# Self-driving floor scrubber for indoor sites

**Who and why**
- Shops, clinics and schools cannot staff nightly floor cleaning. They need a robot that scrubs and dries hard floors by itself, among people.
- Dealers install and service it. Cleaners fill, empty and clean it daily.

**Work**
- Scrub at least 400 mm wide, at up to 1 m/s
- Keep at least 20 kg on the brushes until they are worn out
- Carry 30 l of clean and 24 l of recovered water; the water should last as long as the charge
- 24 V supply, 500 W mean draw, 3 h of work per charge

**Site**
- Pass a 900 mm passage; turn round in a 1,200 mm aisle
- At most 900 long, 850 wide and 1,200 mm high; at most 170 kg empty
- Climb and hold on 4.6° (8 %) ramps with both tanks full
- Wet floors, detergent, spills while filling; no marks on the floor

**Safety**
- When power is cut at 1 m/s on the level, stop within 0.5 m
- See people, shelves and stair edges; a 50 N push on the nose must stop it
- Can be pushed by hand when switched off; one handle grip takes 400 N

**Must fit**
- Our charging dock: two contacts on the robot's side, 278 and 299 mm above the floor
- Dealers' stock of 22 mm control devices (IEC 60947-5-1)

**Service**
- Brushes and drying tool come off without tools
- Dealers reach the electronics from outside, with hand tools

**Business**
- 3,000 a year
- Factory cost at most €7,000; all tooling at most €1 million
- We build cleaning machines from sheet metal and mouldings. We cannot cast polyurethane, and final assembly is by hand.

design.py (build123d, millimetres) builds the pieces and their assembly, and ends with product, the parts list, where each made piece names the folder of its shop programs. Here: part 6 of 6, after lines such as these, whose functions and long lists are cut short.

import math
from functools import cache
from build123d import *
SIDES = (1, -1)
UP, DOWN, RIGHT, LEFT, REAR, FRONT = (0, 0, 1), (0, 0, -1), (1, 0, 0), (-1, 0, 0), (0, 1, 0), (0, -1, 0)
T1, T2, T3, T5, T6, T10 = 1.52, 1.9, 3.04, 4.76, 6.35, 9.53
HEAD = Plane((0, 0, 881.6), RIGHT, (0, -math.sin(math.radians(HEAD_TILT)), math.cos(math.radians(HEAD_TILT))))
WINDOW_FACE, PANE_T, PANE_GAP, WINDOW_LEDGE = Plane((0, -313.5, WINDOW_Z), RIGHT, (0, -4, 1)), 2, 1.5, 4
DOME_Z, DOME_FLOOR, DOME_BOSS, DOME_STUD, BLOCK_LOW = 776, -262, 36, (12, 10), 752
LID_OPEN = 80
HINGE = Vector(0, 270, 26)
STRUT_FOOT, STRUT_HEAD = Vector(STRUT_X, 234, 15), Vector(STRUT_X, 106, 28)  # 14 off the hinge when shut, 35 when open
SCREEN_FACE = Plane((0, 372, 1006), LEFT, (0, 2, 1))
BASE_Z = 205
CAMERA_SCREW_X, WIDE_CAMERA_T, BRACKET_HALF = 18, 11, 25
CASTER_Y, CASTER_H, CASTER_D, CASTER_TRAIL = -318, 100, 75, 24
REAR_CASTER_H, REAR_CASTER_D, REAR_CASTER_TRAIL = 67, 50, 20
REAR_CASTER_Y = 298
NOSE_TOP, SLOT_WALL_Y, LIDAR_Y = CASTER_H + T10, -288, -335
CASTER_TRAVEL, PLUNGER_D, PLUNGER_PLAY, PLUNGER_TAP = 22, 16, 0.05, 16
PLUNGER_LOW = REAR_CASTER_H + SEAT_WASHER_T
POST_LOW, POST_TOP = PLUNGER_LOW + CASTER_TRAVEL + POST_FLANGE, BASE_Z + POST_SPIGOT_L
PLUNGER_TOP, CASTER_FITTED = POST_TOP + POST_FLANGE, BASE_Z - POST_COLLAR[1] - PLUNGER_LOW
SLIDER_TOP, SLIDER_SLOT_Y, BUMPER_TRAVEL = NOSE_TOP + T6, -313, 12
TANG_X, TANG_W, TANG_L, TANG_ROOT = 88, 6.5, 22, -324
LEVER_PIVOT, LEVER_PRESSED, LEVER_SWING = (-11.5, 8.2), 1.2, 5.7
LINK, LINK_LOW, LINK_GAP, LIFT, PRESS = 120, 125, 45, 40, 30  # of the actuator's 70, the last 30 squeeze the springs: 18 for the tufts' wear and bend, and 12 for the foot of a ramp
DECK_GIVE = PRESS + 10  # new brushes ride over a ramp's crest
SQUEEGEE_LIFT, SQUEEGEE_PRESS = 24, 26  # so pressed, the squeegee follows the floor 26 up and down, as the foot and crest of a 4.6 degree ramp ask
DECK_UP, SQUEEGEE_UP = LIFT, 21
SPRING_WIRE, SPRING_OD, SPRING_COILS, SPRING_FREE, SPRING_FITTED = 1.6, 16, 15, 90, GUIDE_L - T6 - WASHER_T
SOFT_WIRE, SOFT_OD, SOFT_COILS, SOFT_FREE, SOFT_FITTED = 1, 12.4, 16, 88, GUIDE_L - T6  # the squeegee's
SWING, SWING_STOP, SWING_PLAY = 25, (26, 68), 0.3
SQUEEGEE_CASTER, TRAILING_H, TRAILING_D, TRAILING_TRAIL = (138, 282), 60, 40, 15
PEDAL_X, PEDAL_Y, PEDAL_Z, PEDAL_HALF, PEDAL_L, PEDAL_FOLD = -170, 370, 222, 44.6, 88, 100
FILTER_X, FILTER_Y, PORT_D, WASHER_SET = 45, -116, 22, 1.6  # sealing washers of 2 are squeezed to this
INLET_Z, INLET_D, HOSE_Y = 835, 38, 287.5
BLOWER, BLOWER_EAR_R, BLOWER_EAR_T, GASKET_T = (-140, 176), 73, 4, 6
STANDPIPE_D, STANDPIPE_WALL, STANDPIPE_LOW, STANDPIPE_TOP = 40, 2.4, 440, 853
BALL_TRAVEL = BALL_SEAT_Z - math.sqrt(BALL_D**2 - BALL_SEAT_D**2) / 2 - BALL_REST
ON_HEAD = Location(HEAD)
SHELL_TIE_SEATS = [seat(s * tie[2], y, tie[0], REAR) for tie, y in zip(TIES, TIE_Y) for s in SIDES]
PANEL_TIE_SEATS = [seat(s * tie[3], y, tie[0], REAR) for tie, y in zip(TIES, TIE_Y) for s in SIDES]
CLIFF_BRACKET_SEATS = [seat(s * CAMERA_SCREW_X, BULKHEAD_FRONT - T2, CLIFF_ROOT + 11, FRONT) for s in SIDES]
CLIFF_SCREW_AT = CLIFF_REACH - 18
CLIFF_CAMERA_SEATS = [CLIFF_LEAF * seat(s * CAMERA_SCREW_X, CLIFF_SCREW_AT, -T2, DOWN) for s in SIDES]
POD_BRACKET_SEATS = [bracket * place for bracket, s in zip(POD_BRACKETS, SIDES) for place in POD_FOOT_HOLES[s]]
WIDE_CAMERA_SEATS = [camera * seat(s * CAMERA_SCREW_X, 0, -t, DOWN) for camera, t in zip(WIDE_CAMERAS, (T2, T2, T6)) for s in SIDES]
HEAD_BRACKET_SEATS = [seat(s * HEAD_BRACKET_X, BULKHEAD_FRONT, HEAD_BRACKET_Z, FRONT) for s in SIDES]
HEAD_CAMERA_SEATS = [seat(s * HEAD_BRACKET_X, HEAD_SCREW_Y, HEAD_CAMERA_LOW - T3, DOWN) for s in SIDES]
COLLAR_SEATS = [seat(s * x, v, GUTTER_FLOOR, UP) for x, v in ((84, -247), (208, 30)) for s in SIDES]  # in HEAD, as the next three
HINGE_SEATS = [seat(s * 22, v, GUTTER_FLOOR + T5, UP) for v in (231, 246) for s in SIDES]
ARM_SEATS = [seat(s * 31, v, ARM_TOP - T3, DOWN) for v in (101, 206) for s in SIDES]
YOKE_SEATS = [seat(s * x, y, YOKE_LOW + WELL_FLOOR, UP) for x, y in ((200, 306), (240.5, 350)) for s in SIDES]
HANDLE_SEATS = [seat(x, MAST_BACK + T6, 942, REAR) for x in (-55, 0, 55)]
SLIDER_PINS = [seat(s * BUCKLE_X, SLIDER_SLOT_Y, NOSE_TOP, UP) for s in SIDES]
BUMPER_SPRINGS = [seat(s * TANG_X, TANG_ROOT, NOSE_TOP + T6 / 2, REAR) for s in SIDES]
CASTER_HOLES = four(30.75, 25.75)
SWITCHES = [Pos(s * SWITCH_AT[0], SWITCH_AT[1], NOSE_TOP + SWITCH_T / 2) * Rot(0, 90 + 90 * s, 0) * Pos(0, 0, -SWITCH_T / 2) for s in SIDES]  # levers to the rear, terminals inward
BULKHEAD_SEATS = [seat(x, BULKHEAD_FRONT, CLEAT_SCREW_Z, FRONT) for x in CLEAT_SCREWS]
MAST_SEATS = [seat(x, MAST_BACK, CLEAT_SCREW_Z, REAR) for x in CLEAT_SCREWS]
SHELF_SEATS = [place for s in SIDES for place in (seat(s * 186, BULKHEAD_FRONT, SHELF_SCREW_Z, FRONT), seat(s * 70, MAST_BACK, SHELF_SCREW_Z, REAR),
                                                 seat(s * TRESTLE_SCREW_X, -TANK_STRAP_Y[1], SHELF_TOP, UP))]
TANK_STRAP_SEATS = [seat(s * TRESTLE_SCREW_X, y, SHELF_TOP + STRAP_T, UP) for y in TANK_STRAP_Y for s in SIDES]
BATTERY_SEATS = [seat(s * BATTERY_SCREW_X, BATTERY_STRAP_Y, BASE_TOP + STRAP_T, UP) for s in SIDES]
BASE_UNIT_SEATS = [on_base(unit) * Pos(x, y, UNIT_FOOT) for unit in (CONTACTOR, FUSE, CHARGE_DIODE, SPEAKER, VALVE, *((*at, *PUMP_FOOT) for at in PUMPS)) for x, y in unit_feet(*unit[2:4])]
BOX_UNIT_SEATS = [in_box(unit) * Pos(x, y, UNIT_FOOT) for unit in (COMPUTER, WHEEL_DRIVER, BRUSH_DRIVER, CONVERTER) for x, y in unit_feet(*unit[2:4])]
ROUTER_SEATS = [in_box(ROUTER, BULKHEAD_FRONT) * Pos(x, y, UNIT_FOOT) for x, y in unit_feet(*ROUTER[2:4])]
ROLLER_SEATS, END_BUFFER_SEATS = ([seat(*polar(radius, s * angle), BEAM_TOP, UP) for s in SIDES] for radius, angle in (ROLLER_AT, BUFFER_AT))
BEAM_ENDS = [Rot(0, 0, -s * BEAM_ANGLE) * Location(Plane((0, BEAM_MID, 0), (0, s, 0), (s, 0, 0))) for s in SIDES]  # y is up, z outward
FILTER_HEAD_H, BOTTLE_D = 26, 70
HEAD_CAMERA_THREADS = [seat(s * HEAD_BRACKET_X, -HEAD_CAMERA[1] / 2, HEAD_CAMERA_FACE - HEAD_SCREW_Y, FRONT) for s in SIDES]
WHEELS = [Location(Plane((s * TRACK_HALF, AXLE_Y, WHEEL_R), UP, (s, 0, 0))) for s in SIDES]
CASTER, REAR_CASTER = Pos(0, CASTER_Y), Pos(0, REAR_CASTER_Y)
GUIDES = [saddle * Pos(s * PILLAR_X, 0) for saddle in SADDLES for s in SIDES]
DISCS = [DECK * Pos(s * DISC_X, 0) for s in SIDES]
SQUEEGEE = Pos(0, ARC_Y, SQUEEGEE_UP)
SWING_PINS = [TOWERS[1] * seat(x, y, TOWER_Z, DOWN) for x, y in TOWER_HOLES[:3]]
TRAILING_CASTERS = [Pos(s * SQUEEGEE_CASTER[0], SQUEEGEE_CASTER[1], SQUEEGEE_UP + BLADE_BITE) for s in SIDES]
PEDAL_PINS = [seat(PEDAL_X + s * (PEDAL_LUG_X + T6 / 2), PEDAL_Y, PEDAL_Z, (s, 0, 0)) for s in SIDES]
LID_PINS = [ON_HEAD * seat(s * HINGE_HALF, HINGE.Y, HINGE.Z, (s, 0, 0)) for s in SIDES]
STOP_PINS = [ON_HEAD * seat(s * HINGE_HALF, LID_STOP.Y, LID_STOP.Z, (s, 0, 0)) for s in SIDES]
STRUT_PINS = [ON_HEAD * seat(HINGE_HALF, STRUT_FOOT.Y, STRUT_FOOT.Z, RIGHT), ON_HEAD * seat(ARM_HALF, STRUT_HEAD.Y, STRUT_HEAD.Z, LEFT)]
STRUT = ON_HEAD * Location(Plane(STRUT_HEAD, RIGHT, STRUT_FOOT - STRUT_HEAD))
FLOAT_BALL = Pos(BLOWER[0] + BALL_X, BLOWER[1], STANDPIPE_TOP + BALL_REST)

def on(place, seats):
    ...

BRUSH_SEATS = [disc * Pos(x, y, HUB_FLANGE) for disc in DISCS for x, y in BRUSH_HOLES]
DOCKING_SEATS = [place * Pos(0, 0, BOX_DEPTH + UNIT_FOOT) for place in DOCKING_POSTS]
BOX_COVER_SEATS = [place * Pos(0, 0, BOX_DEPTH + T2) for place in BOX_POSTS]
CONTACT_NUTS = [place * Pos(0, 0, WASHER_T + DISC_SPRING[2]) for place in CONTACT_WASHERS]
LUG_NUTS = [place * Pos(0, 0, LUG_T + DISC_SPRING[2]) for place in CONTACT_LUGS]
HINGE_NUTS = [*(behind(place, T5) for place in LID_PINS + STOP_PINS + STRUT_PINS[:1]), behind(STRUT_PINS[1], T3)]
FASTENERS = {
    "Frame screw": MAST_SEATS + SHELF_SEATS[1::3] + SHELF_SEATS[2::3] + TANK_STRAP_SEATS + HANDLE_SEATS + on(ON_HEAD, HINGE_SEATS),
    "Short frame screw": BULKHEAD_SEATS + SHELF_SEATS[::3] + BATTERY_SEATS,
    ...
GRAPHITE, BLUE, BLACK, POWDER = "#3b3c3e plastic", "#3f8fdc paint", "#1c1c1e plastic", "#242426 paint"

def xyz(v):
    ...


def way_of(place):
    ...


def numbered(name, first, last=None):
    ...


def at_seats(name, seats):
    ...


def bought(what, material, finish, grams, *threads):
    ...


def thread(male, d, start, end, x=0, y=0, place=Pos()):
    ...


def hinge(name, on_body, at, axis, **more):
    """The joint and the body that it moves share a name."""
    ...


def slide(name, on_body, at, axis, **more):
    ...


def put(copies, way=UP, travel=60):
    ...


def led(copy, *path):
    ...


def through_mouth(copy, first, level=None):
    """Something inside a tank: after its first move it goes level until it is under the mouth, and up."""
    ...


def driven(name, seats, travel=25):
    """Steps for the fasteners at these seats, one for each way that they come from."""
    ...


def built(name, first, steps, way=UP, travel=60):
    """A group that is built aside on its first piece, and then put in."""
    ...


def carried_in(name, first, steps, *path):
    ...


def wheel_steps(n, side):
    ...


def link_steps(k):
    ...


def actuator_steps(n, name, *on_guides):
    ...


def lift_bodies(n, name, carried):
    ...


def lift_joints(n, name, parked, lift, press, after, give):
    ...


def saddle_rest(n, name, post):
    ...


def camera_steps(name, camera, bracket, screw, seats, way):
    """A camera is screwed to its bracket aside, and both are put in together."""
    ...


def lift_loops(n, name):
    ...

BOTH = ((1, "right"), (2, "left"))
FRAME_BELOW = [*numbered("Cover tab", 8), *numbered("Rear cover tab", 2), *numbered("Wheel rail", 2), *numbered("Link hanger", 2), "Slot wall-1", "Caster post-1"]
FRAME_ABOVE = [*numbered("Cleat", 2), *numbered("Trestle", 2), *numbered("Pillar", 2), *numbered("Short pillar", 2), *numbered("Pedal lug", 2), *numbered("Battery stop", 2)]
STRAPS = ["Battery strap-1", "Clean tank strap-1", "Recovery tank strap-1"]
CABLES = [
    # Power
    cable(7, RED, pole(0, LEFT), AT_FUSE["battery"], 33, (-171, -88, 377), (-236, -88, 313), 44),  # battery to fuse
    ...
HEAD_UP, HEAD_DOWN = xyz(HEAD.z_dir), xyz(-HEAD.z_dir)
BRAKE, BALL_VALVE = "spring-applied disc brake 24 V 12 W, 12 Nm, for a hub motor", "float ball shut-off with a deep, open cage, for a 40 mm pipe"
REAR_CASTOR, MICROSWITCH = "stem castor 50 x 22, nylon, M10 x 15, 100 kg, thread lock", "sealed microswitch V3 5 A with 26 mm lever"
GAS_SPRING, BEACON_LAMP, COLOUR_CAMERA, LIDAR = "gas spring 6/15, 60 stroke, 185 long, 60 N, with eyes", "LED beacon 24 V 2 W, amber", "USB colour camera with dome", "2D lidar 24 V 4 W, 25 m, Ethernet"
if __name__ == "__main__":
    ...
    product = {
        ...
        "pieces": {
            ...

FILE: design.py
            "Mesh filter": bought("screw-on stainless mesh strainer 40 x 90", "stainless steel", "stainless steel", 55, thread(False, PORT_D, 0, 10)),
            "Filter head": bought("twin filter head for 5 inch bottles, with its seals", "PP", "#2f62b0 plastic", 230, thread(False, PORT_D, 0, 12),
                                  *(thread(False, BOTTLE_D, FILTER_HEAD_H, 14, s * FILTER_X) for s in SIDES)),
            "Filter cartridge": bought("filter cartridge 5 inch, 50 micron, one end closed", "PP", "white plastic", 60),
            "Filter bottle": bought("filter bottle 5 inch", "SAN", "clear", 140, thread(True, BOTTLE_D, 12, 0)),
            "Transfer plug": bought("drain plug with pull knob", "rubber", "black rubber", 18),
            **{f"{level} float switch": bought(f"float switch 24 V 0.5 A, M22, {kind}", "PP", "white plastic", 20, thread(True, PORT_D, -WASHER_SET, 13)) for level, kind in (("Low", "upright"), ("Full", "side entry"))},
            "Float cage": bought(BALL_VALVE, "PP", BLACK, 70), "Float ball": bought(BALL_VALVE, "PP", "white plastic", 8),
            "Exhaust sleeve": bought("acoustic foam sleeve 33 x 60", "foam", "black rubber", 12),
            "Blower": bought("brushless bypass vacuum blower 24 V 280 W, 12 kPa", "aluminium", "aluminium", 2200),
            "Pump": bought("diaphragm pump 24 V 20 W, 2 l/min, with bypass valve, push-in for 12 mm tube", "PP", BLACK, 650),
            "Water valve": bought("solenoid water valve 24 V 5 W, with detergent injector and two outlets, push-in for 12, 8 and 10 mm tube", "PA6-GF30", BLACK, 130),
            "Detergent canister": bought("detergent canister 0.5 l with dip tube, push-in for 8 mm tube", "HDPE", "white plastic", 70),
            "Drain clip": bought("pipe clip 28", "PP", BLACK, 5), "Drain cap": bought("drain hose cuff with screw cap", "PP", BLACK, 30),
            "Battery": bought("LiFePO4 battery 24 V 75 Ah in a steel case, with protection board, thermistor and charge port", "steel", "#2b3a55 paint", 19000),
            "Contactor": bought("safety contactor 24 V 80 A", "PA6", BLACK, 380), "Fuse box": bought("fuse box 60 A, with a 10 A way for the controls and a 3 A way for the brake release", "PA6", BLACK, 120),
            "Charge diode": bought("ideal diode module 24 V 50 A with two inlets and a 40 A fuse", "aluminium", "black paint", 90), "Speaker": bought("boxed speaker 8 ohm 3 W", "ABS", BLACK, 90),
            "Computer": bought("fanless navigation computer 12 V 25 W with inertial sensor", "aluminium", "black paint", 700),
            "Wheel driver": bought("dual servo driver 24 V 2 x 20 A, with two brake outputs and a 24 V release inlet for them, CAN", "aluminium", "black paint", 380),
            "Brush and vacuum driver": bought("three-channel motor driver 24 V 3 x 20 A, CAN", "aluminium", "black paint", 260),
            "Converter": bought("DC converter 24 V to 12 V 5 A, with a fused 24 V outlet", "aluminium", "aluminium", 110), "Router": bought("wireless router 12 V 4 W", "ABS", BLACK, 190),
            "Lidar": bought(LIDAR, "PC", "#101012 plastic", 230, *(thread(False, 4, BASE_Z, BASE_Z - 8, s * 20) for s in SIDES)), "Lidar lens": bought(LIDAR, "glass", "chrome", 1),
            "Bumper switch": bought(MICROSWITCH, "PBT", BLACK, 7), "Bumper switch lever": bought(MICROSWITCH, "stainless steel", "stainless steel", 0.5),
            "Front depth camera": bought("time-of-flight depth camera 5 V 3 W", "aluminium", "#101012 plastic", 190, *(thread(False, 3, 0, 6, s * CAMERA_SCREW_X, CLIFF_SCREW_AT) for s in SIDES)),
            "Head depth camera": bought("stereo depth camera 5 V 2 W", "aluminium", "#2a2a2c plastic", 70, *(thread(False, 3, 0, -8, place=place) for place in HEAD_CAMERA_THREADS)),
            "Colour camera": bought(COLOUR_CAMERA, "aluminium", "chrome", 35, thread(True, DOME_STUD[0], 0, -DOME_STUD[1])), "Colour camera dome": bought(COLOUR_CAMERA, "PC", "#08080a plastic", 8),
            "Docking camera": bought("USB camera 5 V 1 W with flange, 12 mm barrel", "ABS", "#1d2a38 plastic", 10),
            "Wide depth camera": bought("slim depth camera 5 V 2 W", "ABS", "#101012 plastic", 35, *(thread(False, 3, 0, 6, s * CAMERA_SCREW_X) for s in SIDES)),
            "Sonar": bought("ultrasonic sensor 5 V", "ABS", "#101012 plastic", 10),
            "Emergency stop button": bought("emergency stop button 22 mm, 40 mm head, 2 NC", "PA6", "red plastic", 55, thread(True, 22, 0, -14)),
            "Key switch": bought("key switch 22 mm, 1 NO, 10 A", "zinc", "chrome", 70, thread(True, 22, 0, -14)),
            "Brake release switch": bought("selector switch 22 mm, 2 positions, 1 NO, 10 A, IP65", "PA6", "yellow plastic", 50, thread(True, 22, 0, -14)),
            "Charging socket": bought("panel socket 22 mm, 2 poles, 30 A, with screw cap, IP67", "PA6", BLACK, 25, thread(True, 22, 0, -14)),
            "Beacon base": bought(BEACON_LAMP, "PC", "white plastic", 20, thread(True, 22, 0, -11)), "Beacon lens": bought(BEACON_LAMP, "PC", "#e8590c plastic", 18),
            "Touchscreen": bought("touchscreen 7 inch 12 V 4 W with lit mode button", "glass", "#101012 plastic", 260),
            "Gas spring tube": bought(GAS_SPRING, "steel", "black paint", 60), "Gas spring rod": bought(GAS_SPRING, "steel", "chrome", 25),
        },

        "bodies": {
            "frame": [],
            **{f"{side} wheel": [f"Wheel rotor-{n}", f"Rim-{n}", f"Tyre-{n}", f"Hub cap-{n}", f"Wheel seal-{n}", f"Encoder ring-{n}", f"Brake disc-{n}", *numbered("Hub screw", 12 * n - 11, 12 * n),
                                 *numbered("Hub cover", 2 * n - 1, 2 * n), *numbered("Cover seal", 2 * n - 1, 2 * n), *numbered("Wheel bearing outer ring", 2 * n - 1, 2 * n)] for n, side in BOTH},
            "caster swivel": ["Caster fork-1"], "caster wheel": ["Caster wheel-1"], "rear caster swivel": ["Rear caster fork-1"], "rear caster wheel": ["Rear caster wheel-1"],
            "rear caster plunger": ["Caster plunger-1", "Rear caster stem-1", "Seat washer-1", "Caster spring-1", "End washer-1", "Plunger screw-1"], "float ball": ["Float ball-1"],
            "bumper": ["Bumper slider-1", "Bumper-1", "Bumper lip-1", *numbered("Buckle", 2)], **{f"{side} bumper switch": [f"Bumper switch lever-{n}"] for n, side in BOTH},
            **lift_bodies(1, "deck", ["Deck plate-1", "Deck skirt-1", *numbered("Deck skirt sleeve", 8), *numbered("Deck skirt screw", 8), *numbered("Tower screw", 4), *numbered("Nozzle", 2),
                                      *numbered("Brush motor", 2), *numbered("Motor screw", 8)]),
            **{f"{side} brush": [*(f"{name}-{n}" for name in ("Brush motor shaft", "Brush hub", "Shaft washer", "Shaft screw", "Drive plate", "Brush back", "Brush tufts")),
                                 *numbered("Brush magnet", 4 * n - 3, 4 * n), *numbered("Brush screw", 3 * n - 2, 3 * n)] for n, side in BOTH},
            **lift_bodies(2, "squeegee", [*at_seats("Pivot screw", SWING_PINS), *numbered("Thrust washer", 2)]),
            "squeegee swing": ["Squeegee carrier-1", "Squeegee beam-1", "Front blade-1", "Rear blade-1", "Front blade strap-1", "Rear blade strap-1", *numbered("Blade screw", 12), *numbered("Star knob", 2),
                               *numbered("End buffer", 2), *numbered("Trailing caster stem", 2), *numbered("Caster nut", 2), *at_seats("Bush", SWING_PINS[:1]), *numbered("Short pivot screw", 2),
                               *numbered("End blade", 2), *numbered("End strap", 2), *numbered("End screw", 4)],
            **{f"{side} {body}": [f"{name}-{n}"] for n, side in BOTH for body, name in (("trailing swivel", "Trailing caster fork"), ("trailing wheel", "Trailing caster wheel"), ("wall roller", "Wall roller"))},
            "lid": ["Lid-1", "Lid arm-1", "Beacon base-1", "Beacon lens-1", "Panel nut-3", *at_seats("Shell screw", on(ON_HEAD, ARM_SEATS)),
                    *at_seats("Short pivot screw", STRUT_PINS[1:]), *at_seats("Nut", HINGE_NUTS[-1:])],
            "gas spring": ["Gas spring tube-1"], "gas spring rod": ["Gas spring rod-1"], "pedal": ["Pedal-1"],
        },
        "joins": [
            *([copy, "Base plate-1", "weld"] for copy in FRAME_BELOW + FRAME_ABOVE), ["Nose plate-1", "Slot wall-1", "weld"], ["Divider-1", "Shelf-1", "weld"],
            *([f"Grip-{n}", "Handle plate-1", "weld"] for n, _ in BOTH), *([f"Post bush-{n}", "Caster post-1", "press"] for n, _ in BOTH),
            *([f"Actuator lug-{k}", copy, "weld"] for k, copy in enumerate(numbered("Lift tower", 2) + numbered("Saddle", 2), 1)),
            *([f"Bush-{k + 1}", f"Lift link-{k // 4 + 1}", "press"] for k in range(16)), ["Bush-17", "Squeegee carrier-1", "press"],
            *([f"E-clip-{k}", f"Clevis pin-{k}", "snap"] for k in range(1, 5)),
            *([f"Wheel bearing outer ring-{k}", f"Hub cover-{k}", "press"] for k in range(1, 5)), *([f"Wheel bearing inner ring-{2 * n}", f"Axle-{n}", "press"] for n, _ in BOTH),
            *([f"Brush magnet-{k + 1}", f"Brush hub-{k // 4 + 1}", "glue"] for k in range(8)),
            *(join for n, _ in BOTH for join in (
                [f"Wheel stator-{n}", f"Axle-{n}", "press"], [f"Wheel rotor-{n}", f"Rim-{n}", "glue"], [f"Tyre-{n}", f"Rim-{n}", "overmould"], [f"Hub cap-{n}", f"Hub cover-{2 * n - 1}", "press"],
                [f"Encoder ring-{n}", f"Hub cover-{2 * n - 1}", "glue"], [f"Wheel seal-{n}", f"Hub cover-{2 * n}", "press"], [f"Nozzle-{n}", "Deck plate-1", "snap"], [f"Axle plug-{n}", f"Axle-{n}", "press"],
                [f"Drive plate-{n}", f"Brush magnet-{4 * n}", "magnet"], [f"Filter cartridge-{n}", "Filter head-1", "press"], [f"Sonar-{n}", "Sensor band-1", "glue"], [f"Lid foot-{n}", "Collar-1", "glue"],
                [f"Brush tufts-{n}", f"Brush back-{n}", "weld"])),
            ["Base grommet-1", "Base plate-1", "snap"], ["Harness grommet-1", "Bulkhead-1", "snap"], *([f"Box grommet-{n}", "Box tray-1", "snap"] for n, _ in BOTH),
            *([f"Wall grommet-{k}", "Slot wall-1", "snap"] for k in range(1, 4)), ["Exhaust sleeve-1", "Blower-1", "press"],
            *([f"Strap pad-{k + 1}", STRAPS[k // 2], "glue"] for k in range(6)), ["Canister cradle-1", "Clean tank strap-1", "weld"], ["Blower seal-1", "Blower-1", "glue"],
            *([copy, "Spill tray-1", "glue"] for copy in numbered("Port ring", 5) + numbered("Tray seal", 2)),
            *(join for n, _ in BOTH for join in ([f"Terminal cover-{n}", "Battery-1", "press"], [f"Circlip-{n}", f"Axle-{n}", "snap"])),
            ["Transfer plug-1", "Tank elbow-3", "press"], ["Standpipe-1", "Recovery tank-1", "weld"], ["Float cage-1", "Standpipe-1", "press"], ["Filter bag-1", "Inlet elbow-1", "tie"],
            ["Tank gasket-1", "Tank cover-1", "glue"], ["Tank cover-1", "Recovery tank-1", "rests"], ["Detergent canister-1", "Canister cradle-1", "rests"], ["Drain cap-1", "Drain clip-1", "clamp"],
            ["Clean tank gasket-1", "Clean tank cover-1", "glue"], ["Clean tank cover-1", "Clean tank-1", "rests"],
            ["Window pane-1", "Sensor band-1", "glue"], ["Touchscreen-1", "Console-1", "glue"],  # bonded all round, as the sonars are, to keep water out
            ["Beacon lens-1", "Beacon base-1", "glue"], *([f"Pot magnet-{k}", "Lower tie-1" if k < 3 else "Upper tie-1", "magnet"] for k in range(1, 5)),
            ["Bumper lip-1", "Bumper-1", "glue"], *(join for n, side in BOTH for join in ([f"{side.title()} guard-1", f"{side.title()} skirt-1", "glue"], [f"Whiskers-{n}", f"{side.title()} guard-1", "glue"])),
        ],
        "joints": [
            *(hinge(f"{side} wheel", "frame", WHEELS[n - 1].position, RIGHT) for n, side in BOTH),
            hinge("caster swivel", "frame", CASTER.position, UP), hinge("caster wheel", "caster swivel", (CASTER_TRAIL, CASTER_Y, CASTER_D / 2), REAR),
            slide("rear caster plunger", "frame", (0, REAR_CASTER_Y, POST_LOW), UP, range=[0, CASTER_TRAVEL]),
            slide("float ball", "frame", FLOAT_BALL.position, UP, range=[0, round(BALL_TRAVEL, 2)], holds_by="load"),
            hinge("rear caster swivel", "rear caster plunger", REAR_CASTER.position, UP),
            hinge("rear caster wheel", "rear caster swivel", (REAR_CASTER * Pos(-REAR_CASTER_TRAIL, 0, REAR_CASTER_D / 2)).position, REAR),
            slide("bumper", "frame", (0, SLIDER_SLOT_Y, NOSE_TOP), REAR, range=[0, BUMPER_TRAVEL]),
            *(hinge(f"{side} bumper switch", "frame", (SWITCHES[n - 1] * Pos(*LEVER_PIVOT)).position, way_of(SWITCHES[n - 1]), range=[0, LEVER_SWING]) for n, side in BOTH),
            *lift_joints(1, "deck", DECK_UP, LIFT, PRESS, DECK_UP, DECK_GIVE), *(hinge(f"{side} brush", "deck", DISCS[n - 1].position, UP) for n, side in BOTH),
            *lift_joints(2, "squeegee", SQUEEGEE_UP, SQUEEGEE_LIFT, SQUEEGEE_PRESS, SQUEEGEE_UP + SQUEEGEE_PRESS, 2 * SQUEEGEE_PRESS),
            hinge("squeegee swing", "squeegee", SWING_PINS[0].position, UP, range=[-SWING, SWING]),
            *(joint for n, side in BOTH for joint in (
                hinge(f"{side} trailing swivel", "squeegee swing", TRAILING_CASTERS[n - 1].position, UP),
                hinge(f"{side} trailing wheel", f"{side} trailing swivel", (TRAILING_CASTERS[n - 1] * Pos(0, TRAILING_TRAIL, TRAILING_D / 2)).position, RIGHT),
                hinge(f"{side} wall roller", "squeegee swing", (SQUEEGEE * ROLLER_SEATS[n - 1]).position, UP))),
            hinge("lid", "frame", HEAD.from_local_coords(HINGE), LEFT, range=[0, LID_OPEN], holds_by=["Gas spring tube-1", "Gas spring rod-1"]),
            hinge("gas spring", "lid", STRUT.position, RIGHT), slide("gas spring rod", "gas spring", STRUT.position, way_of(STRUT)),
            hinge("pedal", "frame", (PEDAL_X, PEDAL_Y, PEDAL_Z), LEFT, range=[0, PEDAL_FOLD]),  # folded, it leans past centre on its lugs
        ],
        "loops": [*lift_loops(1, "deck"), *lift_loops(2, "squeegee"), {"between": ["gas spring rod", "frame"], "at": xyz(HEAD.from_local_coords(STRUT_FOOT)), "axis": RIGHT}],
        "stops": [
            {"joint": "lid", "at": 0, "between": ["Lid-1", "Lid foot-1"]}, {"joint": "lid", "at": LID_OPEN, "between": ["Lid arm-1", *at_seats("Hinge screw", STOP_PINS[:1])]},
            *({"joint": "pedal", "at": at, "between": ["Pedal-1", "Pedal lug-1"]} for at in (0, PEDAL_FOLD)),
            *({"joint": "squeegee swing", "at": s * SWING, "between": ["Squeegee carrier-1", copy]} for s, copy in zip(SIDES, at_seats("Pivot screw", SWING_PINS[1:]))),
            {"joint": "rear caster plunger", "at": 0, "between": ["End washer-1", "Post bush-2"]}, {"joint": "rear caster plunger", "at": CASTER_TRAVEL, "between": ["Seat washer-1", "Post bush-1"]},
            *({"joint": "float ball", "at": at, "between": ["Float ball-1", "Float cage-1"]} for at in (0, round(BALL_TRAVEL, 2))),
            *({"joint": "bumper", "at": at, "between": ["Bumper slider-1", *at_seats("Pivot screw", SLIDER_PINS[:1])]} for at in (0, BUMPER_TRAVEL)),
        ],
        "followers": [saddle_rest(1, "deck", "Pillar"), saddle_rest(2, "squeegee", "Short pillar"),
                      *({"joint": f"{side} bumper switch", "between": [f"Bumper switch lever-{n}", "Bumper slider-1"], "toward": 1} for n, side in BOTH)],
        "springs": [
            *({"copy": f"{spring}-{k}", "from": [f"{name} saddle", xyz((guide * Pos(0, 0, T6)).position)], "to": ["frame", xyz((guide * Pos(0, 0, T6 + length)).position)]}
              for name, spring, guides, length in (("deck", "Pressure spring", GUIDES[:2], SPRING_FITTED), ("squeegee", "Squeegee spring", GUIDES[2:], SOFT_FITTED)) for k, guide in enumerate(guides, 1)),
            {"copy": "Caster spring-1", "from": ["rear caster plunger", [0, REAR_CASTER_Y, PLUNGER_LOW]], "to": ["frame", [0, REAR_CASTER_Y, PLUNGER_LOW + CASTER_FITTED]]},
            *({"copy": f"Bumper spring-{k}", "from": ["bumper", xyz(place.position)], "to": ["frame", xyz((place * Pos(0, 0, SLOT_WALL_Y - TANG_ROOT)).position)]} for k, place in enumerate(BUMPER_SPRINGS, 1)),
        ],
        "drives": [
            *({"joint": f"{side} wheel", "by": [f"Wheel stator-{n}", f"Wheel rotor-{n}"], "rated": 11, "peak": 30, "speed": 573, "brake": True} for n, side in BOTH),
            *({"joint": f"{side} brush", "by": [f"Brush motor-{n}", f"Brush motor shaft-{n}"], "rated": 5.5, "peak": 12, "speed": 1380} for n, side in BOTH),
            *({"joint": f"{name} lift", "by": [f"Actuator case-{n}", f"Actuator rod-{n}"], "rated": 750, "peak": 900, "speed": 15, "brake": True} for n, name in ((1, "deck"), (2, "squeegee"))),
        ],
        "rolls": {"along": FRONT, "wheels": [[f"{side} wheel", f"Tyre-{n}"] for n, side in BOTH]},
        "carries": [{"on": ["Clean tank-1"], "newtons": 295}, {"on": ["Recovery tank-1"], "newtons": 235}],
        # Rails. Battery: 24 V, 50 A at peak, through the 60 A fuse; charged with 30 A at its own port, from the two contacts or by cable from the socket (6 mm2), through a diode each
        #     and a 40 A fuse, so bare contacts are dead.
        #   Drive rail: 24 V, 60 A, from the contactor to both drivers (10 mm2 each, with their own returns).
        #   Control rail: 24 V, 10 A, from the fuse box through the key switch to the IO board (1.5 mm2).
        #   Run rail: 24 V, 5 A, from the control rail through a 5 A fuse and the stop button. It feeds the contactor's coil, the actuators, pumps, valve and beacon, so the button cuts every drive.
        #   Release rail: 24 V, 3 A, from the fuse box, ahead of key, stop button and contactor, through the release switch to the wheel driver (0.75 mm2).
        #   From the converter, one cable each: 24 V, 1 A to the lidar; 12 V, 5 A to computer, screen and router. 5 V by USB from the computer; 5 V, 1 A and 3.3 V made on the IO board.
        # Wheel motors with their Hall sensors and encoders: wheel driver, one cable each through the axle.
        # Wheel brakes: the wheel driver's two brake outputs (24 V, 0.5 A), two cores in the same cables. Springs close them when the drive rail drops: stop button, key, fuse or flat battery.
        #   The release switch feeds their coils straight from the battery and blocks the wheel motors, so the robot can be pushed with key off or stop button down; work ends at a tenth of the charge, which is kept for this.
        # Brush motors and blower: brush and vacuum driver, one cable each; when the blower's current falls, the ball or a blockage has shut it off, and dosing stops.
        # Both drivers, the IO board and the computer share one CAN bus.
        # Actuators with their potentiometers: the IO board's two bridges, five cores each. Pumps, valve, beacon and contactor: its five switched outputs, each with its own fuse, two cores each.
        # Stop button's second contact, floats, bumper switches and sonars: the IO board's inputs, one cable each.
        # Lidar and router (Ethernet), seven cameras and the screen (USB) and the speaker: the computer, one cable each.
        "cables": CABLES,
        "order": [
            {"put": ["Base plate-1"]}, put(FRAME_BELOW, DOWN, 20), put("Nose plate-1", DOWN, 20), put(FRAME_ABOVE, UP, 20), put("Base grommet-1", UP, 15), put(numbered("Wall grommet", 3), FRONT, 15),
            *wheel_steps(1, "right"), *wheel_steps(2, "left"), put(numbered("Cable clip", 6), DOWN, 20), put(numbered("Cable clip screw", 6), DOWN, 20),
            put(["Caster plate-1", "Caster fork-1", "Caster wheel-1"], DOWN), *(led(f"Caster screw-{k}", (0, 0, -14), (0, y / 2, 0), (0, 0, -100)) for k, (_, y) in enumerate(CASTER_HOLES, 1)),
            *(put([f"Bumper switch-{n}", f"Bumper switch lever-{n}"], UP, 20) for n, _ in BOTH), put(numbered("Switch screw", 4), UP, 20),
            *carried_in("bumper slider", "Bumper slider-1", [put(numbered("Bumper spring", 2), REAR, 30)], (0, 0, 20), (0, -120, 0)),
            put(numbered("Thrust washer", 3, 4), UP, 10), *driven("Pivot screw", SLIDER_PINS),
            put(["Lidar-1", *numbered("Lidar lens", 2)], FRONT, 90), put(numbered("Lidar screw", 2)), *(step for k in (2, 1, 4, 3) for step in link_steps(k)),
            *built("deck tower", "Lift tower-1", [put("Actuator lug-1")], DOWN, 200), *actuator_steps(1, "deck", "Pressure spring", "Guide washer"),
            *built("deck", "Deck plate-1", [
                put("Deck skirt-1", UP, 80), put(numbered("Deck skirt sleeve", 8)), put(numbered("Deck skirt screw", 8)), put(numbered("Nozzle", 2)),
                *(put([f"Brush motor-{n}", f"Brush motor shaft-{n}"]) for n, _ in BOTH), put(numbered("Motor screw", 8), DOWN),
                *(step for n, side in BOTH for step in built(f"{side} hub", f"Brush hub-{n}", [put(numbered("Brush magnet", 4 * n - 3, 4 * n), DOWN, 20)], DOWN)),
                put(numbered("Shaft washer", 2), DOWN), put(numbered("Shaft screw", 2), DOWN)], DOWN, 280), put(numbered("Tower screw", 4), DOWN),
            *built("squeegee carrier", "Lift tower-2", [
                put("Actuator lug-2"), put(numbered("Thrust washer", 2), DOWN, 10), *built("carrier", "Squeegee carrier-1", [
                    put("Bush-17", UP, 10), *(put([f"Trailing caster {part}-{n}" for part in ("stem", "fork", "wheel")], DOWN) for n, _ in BOTH), put(numbered("Caster nut", 2))], DOWN),
                *driven("Pivot screw", SWING_PINS)], DOWN, 200),
            *actuator_steps(2, "squeegee", "Squeegee spring"),
            put(["Speaker-1", "Water valve-1", *numbered("Pump", 2)], UP, 260), put(["Contactor-1", "Fuse box-1"], LEFT, 80), put("Charge diode-1", RIGHT, 80), *driven("Unit screw", BASE_UNIT_SEATS[6:], 260),
            *(led(copy, (0, 0, 70), (math.copysign(90, place.position.X), 0, 0)) for copy, place in zip(at_seats("Unit screw", BASE_UNIT_SEATS[:6]), BASE_UNIT_SEATS)),
            put("Battery-1", UP, 260), put(numbered("Terminal cover", 2), UP, 25), *built("battery strap", "Battery strap-1", [put(numbered("Strap pad", 2), DOWN)], UP, 260), *driven("Short frame screw", BATTERY_SEATS, 260),
            *built("shelf", "Shelf-1", [put("Divider-1"), put("Blower-1", DOWN), put(numbered("Blower screw", 3), DOWN), put("Blower seal-1"), put("Exhaust sleeve-1", REAR, 30)], UP, 160),
            *driven("Frame screw", SHELF_SEATS[2::3]),
            *built("recovery tank", "Recovery tank-1", [
                put("Standpipe-1", DOWN, 420), put([*numbered("Port washer", 4, 5), "Drain washer-1"], DOWN), put([*numbered("Tank elbow", 4, 5), "Drain elbow-1"], DOWN),
                put("Port washer-8", LEFT), put("Full float switch-1", LEFT, 70), put("Inlet washer-1", REAR), put("Inlet elbow-1", REAR),
                put("Drain nut-1", UP, 440), through_mouth("Port nut-3", (0, 0, 30), (28, 0, 0)), through_mouth("Mesh filter-2", (0, 0, 12), (-32, 4, 0)),
                through_mouth("Port nut-4", (130, 0, 0), (0, 15, 0)), through_mouth("Inlet nut-1", (0, -40, 0)),
                put(["Float cage-1", "Float ball-1"], UP, 160), through_mouth("Filter bag-1", (0, -22, 0)), *built("tank cover", "Tank cover-1", [put("Tank gasket-1", DOWN, 25)])], UP, 480),
            *carried_in("clean tank", "Clean tank-1", [
                *built("spill tray", "Spill tray-1", [put(numbered("Port ring", 5), UP, 20), put("Tray seal-1", FRONT, 20), put("Tray seal-2", REAR, 20)], DOWN, 70),
                # The filter head goes on while the floor is bare, and is held square while its elbow is tightened from below
                put("Port washer-2", DOWN), put("Tank elbow-2", DOWN, 70), through_mouth("Filter head-1", (0, 0, 50), (0, 13, 0)),
                put([f"Port washer-{k}" for k in (1, 3, 6, 7)], DOWN), put(["Tank elbow-1", "Tank elbow-3", "Overflow elbow-1", "Low float switch-1"], DOWN, 70),
                through_mouth("Port nut-1", (0, 0, 30), (15, -20, 0)), through_mouth("Port nut-2", (0, 0, 70), (90, 0, 0)), through_mouth("Mesh filter-1", (0, 0, 30), (-90, 0, 0)),
                through_mouth("Transfer plug-1", (0, 0, 30), (15, -20, 0)), put("Overflow pipe-1", UP, 320),
                put(numbered("Filter cartridge", 2), UP, 300), put(numbered("Filter bottle", 2), UP, 300),
                *built("clean tank cover", "Clean tank cover-1", [put("Clean tank gasket-1", DOWN, 25)])], (0, 0, 50), (0, -40, 0), (0, 0, 430)),
            *carried_in("clean tank strap", "Clean tank strap-1", [put("Canister cradle-1"), put(numbered("Strap pad", 3, 4), DOWN)], (0, 0, 20), (0, -22, 0), (0, 0, 430)),
            *carried_in("recovery tank strap", "Recovery tank strap-1", [put(numbered("Strap pad", 5, 6), DOWN)], (0, 0, 20), (0, 10, 0), (0, 0, 430)),
            *driven("Frame screw", TANK_STRAP_SEATS), put("Detergent canister-1", UP, 120),
            *carried_in("bulkhead", "Bulkhead-1", [
                put(["Box tray-1", "Router-1", *numbered("Long standoff", 2), *numbered("Short standoff", 2)], FRONT), put(numbered("Pot magnet", 4), FRONT), put(numbered("Magnet screw", 4), FRONT),
                *camera_steps("front camera", "Front depth camera-1", "Front camera bracket-1", "Camera screw", CLIFF_CAMERA_SEATS, FRONT),
                put("Harness grommet-1", REAR, 15), put("Box grommet-1", UP, 15), put("Box grommet-2", DOWN, 15),
                put([*numbered("Board standoff", 4), *numbered("Box standoff", 6)], FRONT, 70),
                put(["Computer-1", "Wheel driver-1", "Brush and vacuum driver-1", "Converter-1", "IO board-1", "Docking camera-1"], FRONT, 70),
                *driven("Unit screw", BOX_UNIT_SEATS + ROUTER_SEATS + CLIFF_BRACKET_SEATS + DOCKING_SEATS, 70), put(numbered("Board screw", 4), FRONT),
                put("Box cover-1", FRONT), *driven("Unit screw", BOX_COVER_SEATS),
                *built("sensor band", "Sensor band-1", [put(numbered("Sonar", 2), REAR), put("Window pane-1", WINDOW_FACE.z_dir, 20)], FRONT, 120),
                put(numbered("Band screw", 2), REAR)], (0, 0, 2), (0, -12, 0), (0, 0, 30), (0, -200, 0)),
            *driven("Short frame screw", BULKHEAD_SEATS + SHELF_SEATS[::3]),
            *carried_in("mast", "Mast-1", [put("Wide depth camera-3", REAR, 15), *driven("Long camera screw", WIDE_CAMERA_SEATS[4:])], (0, 8, 0), (0, 0, 2), (0, 110, 0)),
            *driven("Frame screw", MAST_SEATS + SHELF_SEATS[1::3]),
            put("Post bush-1", DOWN, 20), put("Post bush-2", UP, 20),
            *built("rear caster", "Caster plunger-1", [put("Seat washer-1", DOWN, 10), put([f"Rear caster {part}-1" for part in ("stem", "fork", "wheel")], DOWN), put("Caster spring-1", UP, 160)], DOWN, 160),
            put("End washer-1", UP, 10), put("Plunger screw-1", UP, 20),
            *(step for n, side in BOTH for step in (
                *built(f"{side} skirt", f"{side.title()} skirt-1", [put(f"{side.title()} guard-1", DOWN), put(f"Whiskers-{n}", DOWN)], way_of(WHEELS[n - 1]), 150),
                *camera_steps(f"{side} camera", f"Wide depth camera-{n}", f"Pod bracket-{n}", "Camera screw", WIDE_CAMERA_SEATS[2 * n - 2:2 * n], way_of(WHEELS[n - 1])),
                *driven("Unit screw", POD_BRACKET_SEATS[2 * n - 2:2 * n]), put(f"{side.title()} shoulder-1", way_of(WHEELS[n - 1]), 120))),
            *built("dock side cover", "Dock side cover-1", [put("Dock plate-1", RIGHT), put(numbered("Charge contact", 2), RIGHT), put(numbered("Contact washer", 2), LEFT, 25),
                                                            put(numbered("Conical washer", 2), LEFT, 25), *driven("Contact nut", CONTACT_NUTS), put(numbered("Ring terminal", 2), LEFT, 20),
                                                            put(numbered("Conical washer", 3, 4), LEFT, 20), *driven("Contact nut", LUG_NUTS)], RIGHT, 120), put("Side cover-1", LEFT, 120),
            *built("rear cover", "Rear cover-1", [put("Drain clip-1", REAR), put("Clip nut-1", FRONT), put("Clip screw-1", REAR), put("Drain cap-1", UP),
                                                  put(["Brake release switch-1", "Charging socket-1"], REAR), put(numbered("Panel nut", 4, 5), FRONT)], REAR, 180),
            *driven("Cover screw", FASTENERS["Cover screw"][:-8], 60),
            put("Collar-1", HEAD_UP), *driven("Cover screw", on(ON_HEAD, COLLAR_SEATS)), put(numbered("Lid foot", 2), HEAD_UP),
            *camera_steps("head camera", "Head depth camera-1", numbered("Head camera bracket", 2), "Long camera screw", HEAD_CAMERA_SEATS, UP), *driven("Long camera screw", HEAD_BRACKET_SEATS),
            *built("camera block", "Camera block-1", [put(["Colour camera-1", "Colour camera dome-1"], FRONT), put("Camera nut-1", REAR)], FRONT, 100), put(numbered("Block screw", 2), FRONT),
            *built("lid hinge", "Hinge bracket-1", [
                put("Lid arm-1", HEAD_UP), put(numbered("Hinge spacer", 3, 4), REAR, 30), *driven("Hinge screw", LID_PINS + STOP_PINS), put(["Gas spring tube-1", "Gas spring rod-1"], HEAD_DOWN),
                *driven("Short pivot screw", STRUT_PINS), *driven("Nut", HINGE_NUTS, 10),
                *built("lid", "Lid-1", [put(["Beacon base-1", "Beacon lens-1"], HEAD_UP), put("Panel nut-3", HEAD_DOWN)], HEAD_UP, 90), *driven("Shell screw", on(ON_HEAD, ARM_SEATS), 70)], HEAD_UP, 90),
            *driven("Frame screw", on(ON_HEAD, HINGE_SEATS), 90),
            *carried_in("front shell", "Front shell-1", [
                put(["Lower tie-1", "Upper tie-1"], REAR), *driven("Shell screw", SHELL_TIE_SEATS), put("Front panel-1", FRONT), *driven("Shell screw", PANEL_TIE_SEATS)],
                (0, -7, 0), -100 * HEAD.y_dir, (0, -300, 0)),
            *built("bumper", "Bumper-1", [put("Bumper lip-1", DOWN)], FRONT, 150), *(led(f"Buckle-{n}", (0, 0, 12), (0, -60, 0)) for n, _ in BOTH),
            *built("handle", "Handle plate-1", [put(numbered("Grip", 2))], REAR, 140), *driven("Frame screw", HANDLE_SEATS, 150),
            *built("console", "Console-1", [put("Touchscreen-1", SCREEN_FACE.z_dir), put(["Emergency stop button-1", "Key switch-1"]), put(numbered("Panel nut", 2), DOWN)], UP, 150),
            *driven("Cover screw", YOKE_SEATS, 70),
            put("Pedal-1", REAR, 80), put(numbered("Hinge spacer", 2), REAR, 40), *driven("Hinge screw", PEDAL_PINS),
            # In use the brushes are pulled off their magnets and slid out at the front, with the bumper unbuckled
            *(step for n, side in BOTH for step in built(f"{side} brush", f"Brush back-{n}", [put(f"Brush tufts-{n}", DOWN), put(f"Drive plate-{n}"), *driven("Brush screw", BRUSH_SEATS[3 * n - 3:3 * n])], DOWN, 110)),
            *built("squeegee", "Squeegee beam-1", [
                put("Front blade-1", DOWN), put("Front blade strap-1", FRONT), put("Rear blade-1", DOWN), put("Rear blade strap-1", REAR), *driven("Blade screw", FASTENERS["Blade screw"]),
                *(put(f"{name}-{n}", way_of(BEAM_ENDS[n - 1]), 20) for n, _ in BOTH for name in ("End blade", "End strap")), *driven("End screw", FASTENERS["End screw"]),
                put(numbered("End buffer", 2)), put(numbered("Wall roller", 2)), *driven("Short pivot screw", on(SQUEEGEE, ROLLER_SEATS))], REAR, 220),
            put(numbered("Star knob", 2), UP, 25),
        ],
        "show": [
            {"move": {"deck lift": DECK_UP, "squeegee lift": SQUEEGEE_UP, "caster swivel": 90}, "seconds": 1},
            {"light": True, "seconds": 0.3},
            {"move": {"roll": 500, "right brush": -1440, "left brush": 1440, "caster wheel": 760, "squeegee swing": 12}, "seconds": 2, "steady": True},
            {"move": {"roll": 750, "right brush": -2160, "left brush": 2160, "caster wheel": 1140, "squeegee swing": 0}, "seconds": 1, "steady": True},
            {"move": {"deck lift": 0, "squeegee lift": 0}, "seconds": 0.7},
            {"move": {"lid": LID_OPEN}, "seconds": 1},
        ],
        "spec": {"size": [None, 810, 1070], "grams": 152000, "volts": 24, "watts": 500, "run_hours": 3,
                 "loads": [{"on": "Grip-1", "newtons": 400, "way": FRONT}],
                 "flows": [{"of": "air", "bar": 0.12, "in": [0, HOSE_Y, INLET_Z - 40], "out": [*BLOWER, STANDPIPE_LOW + 5],
                            "open": {"float ball": 0}, "shut": {"float ball": round(BALL_TRAVEL, 2)}, "bore": 12}]},
    }
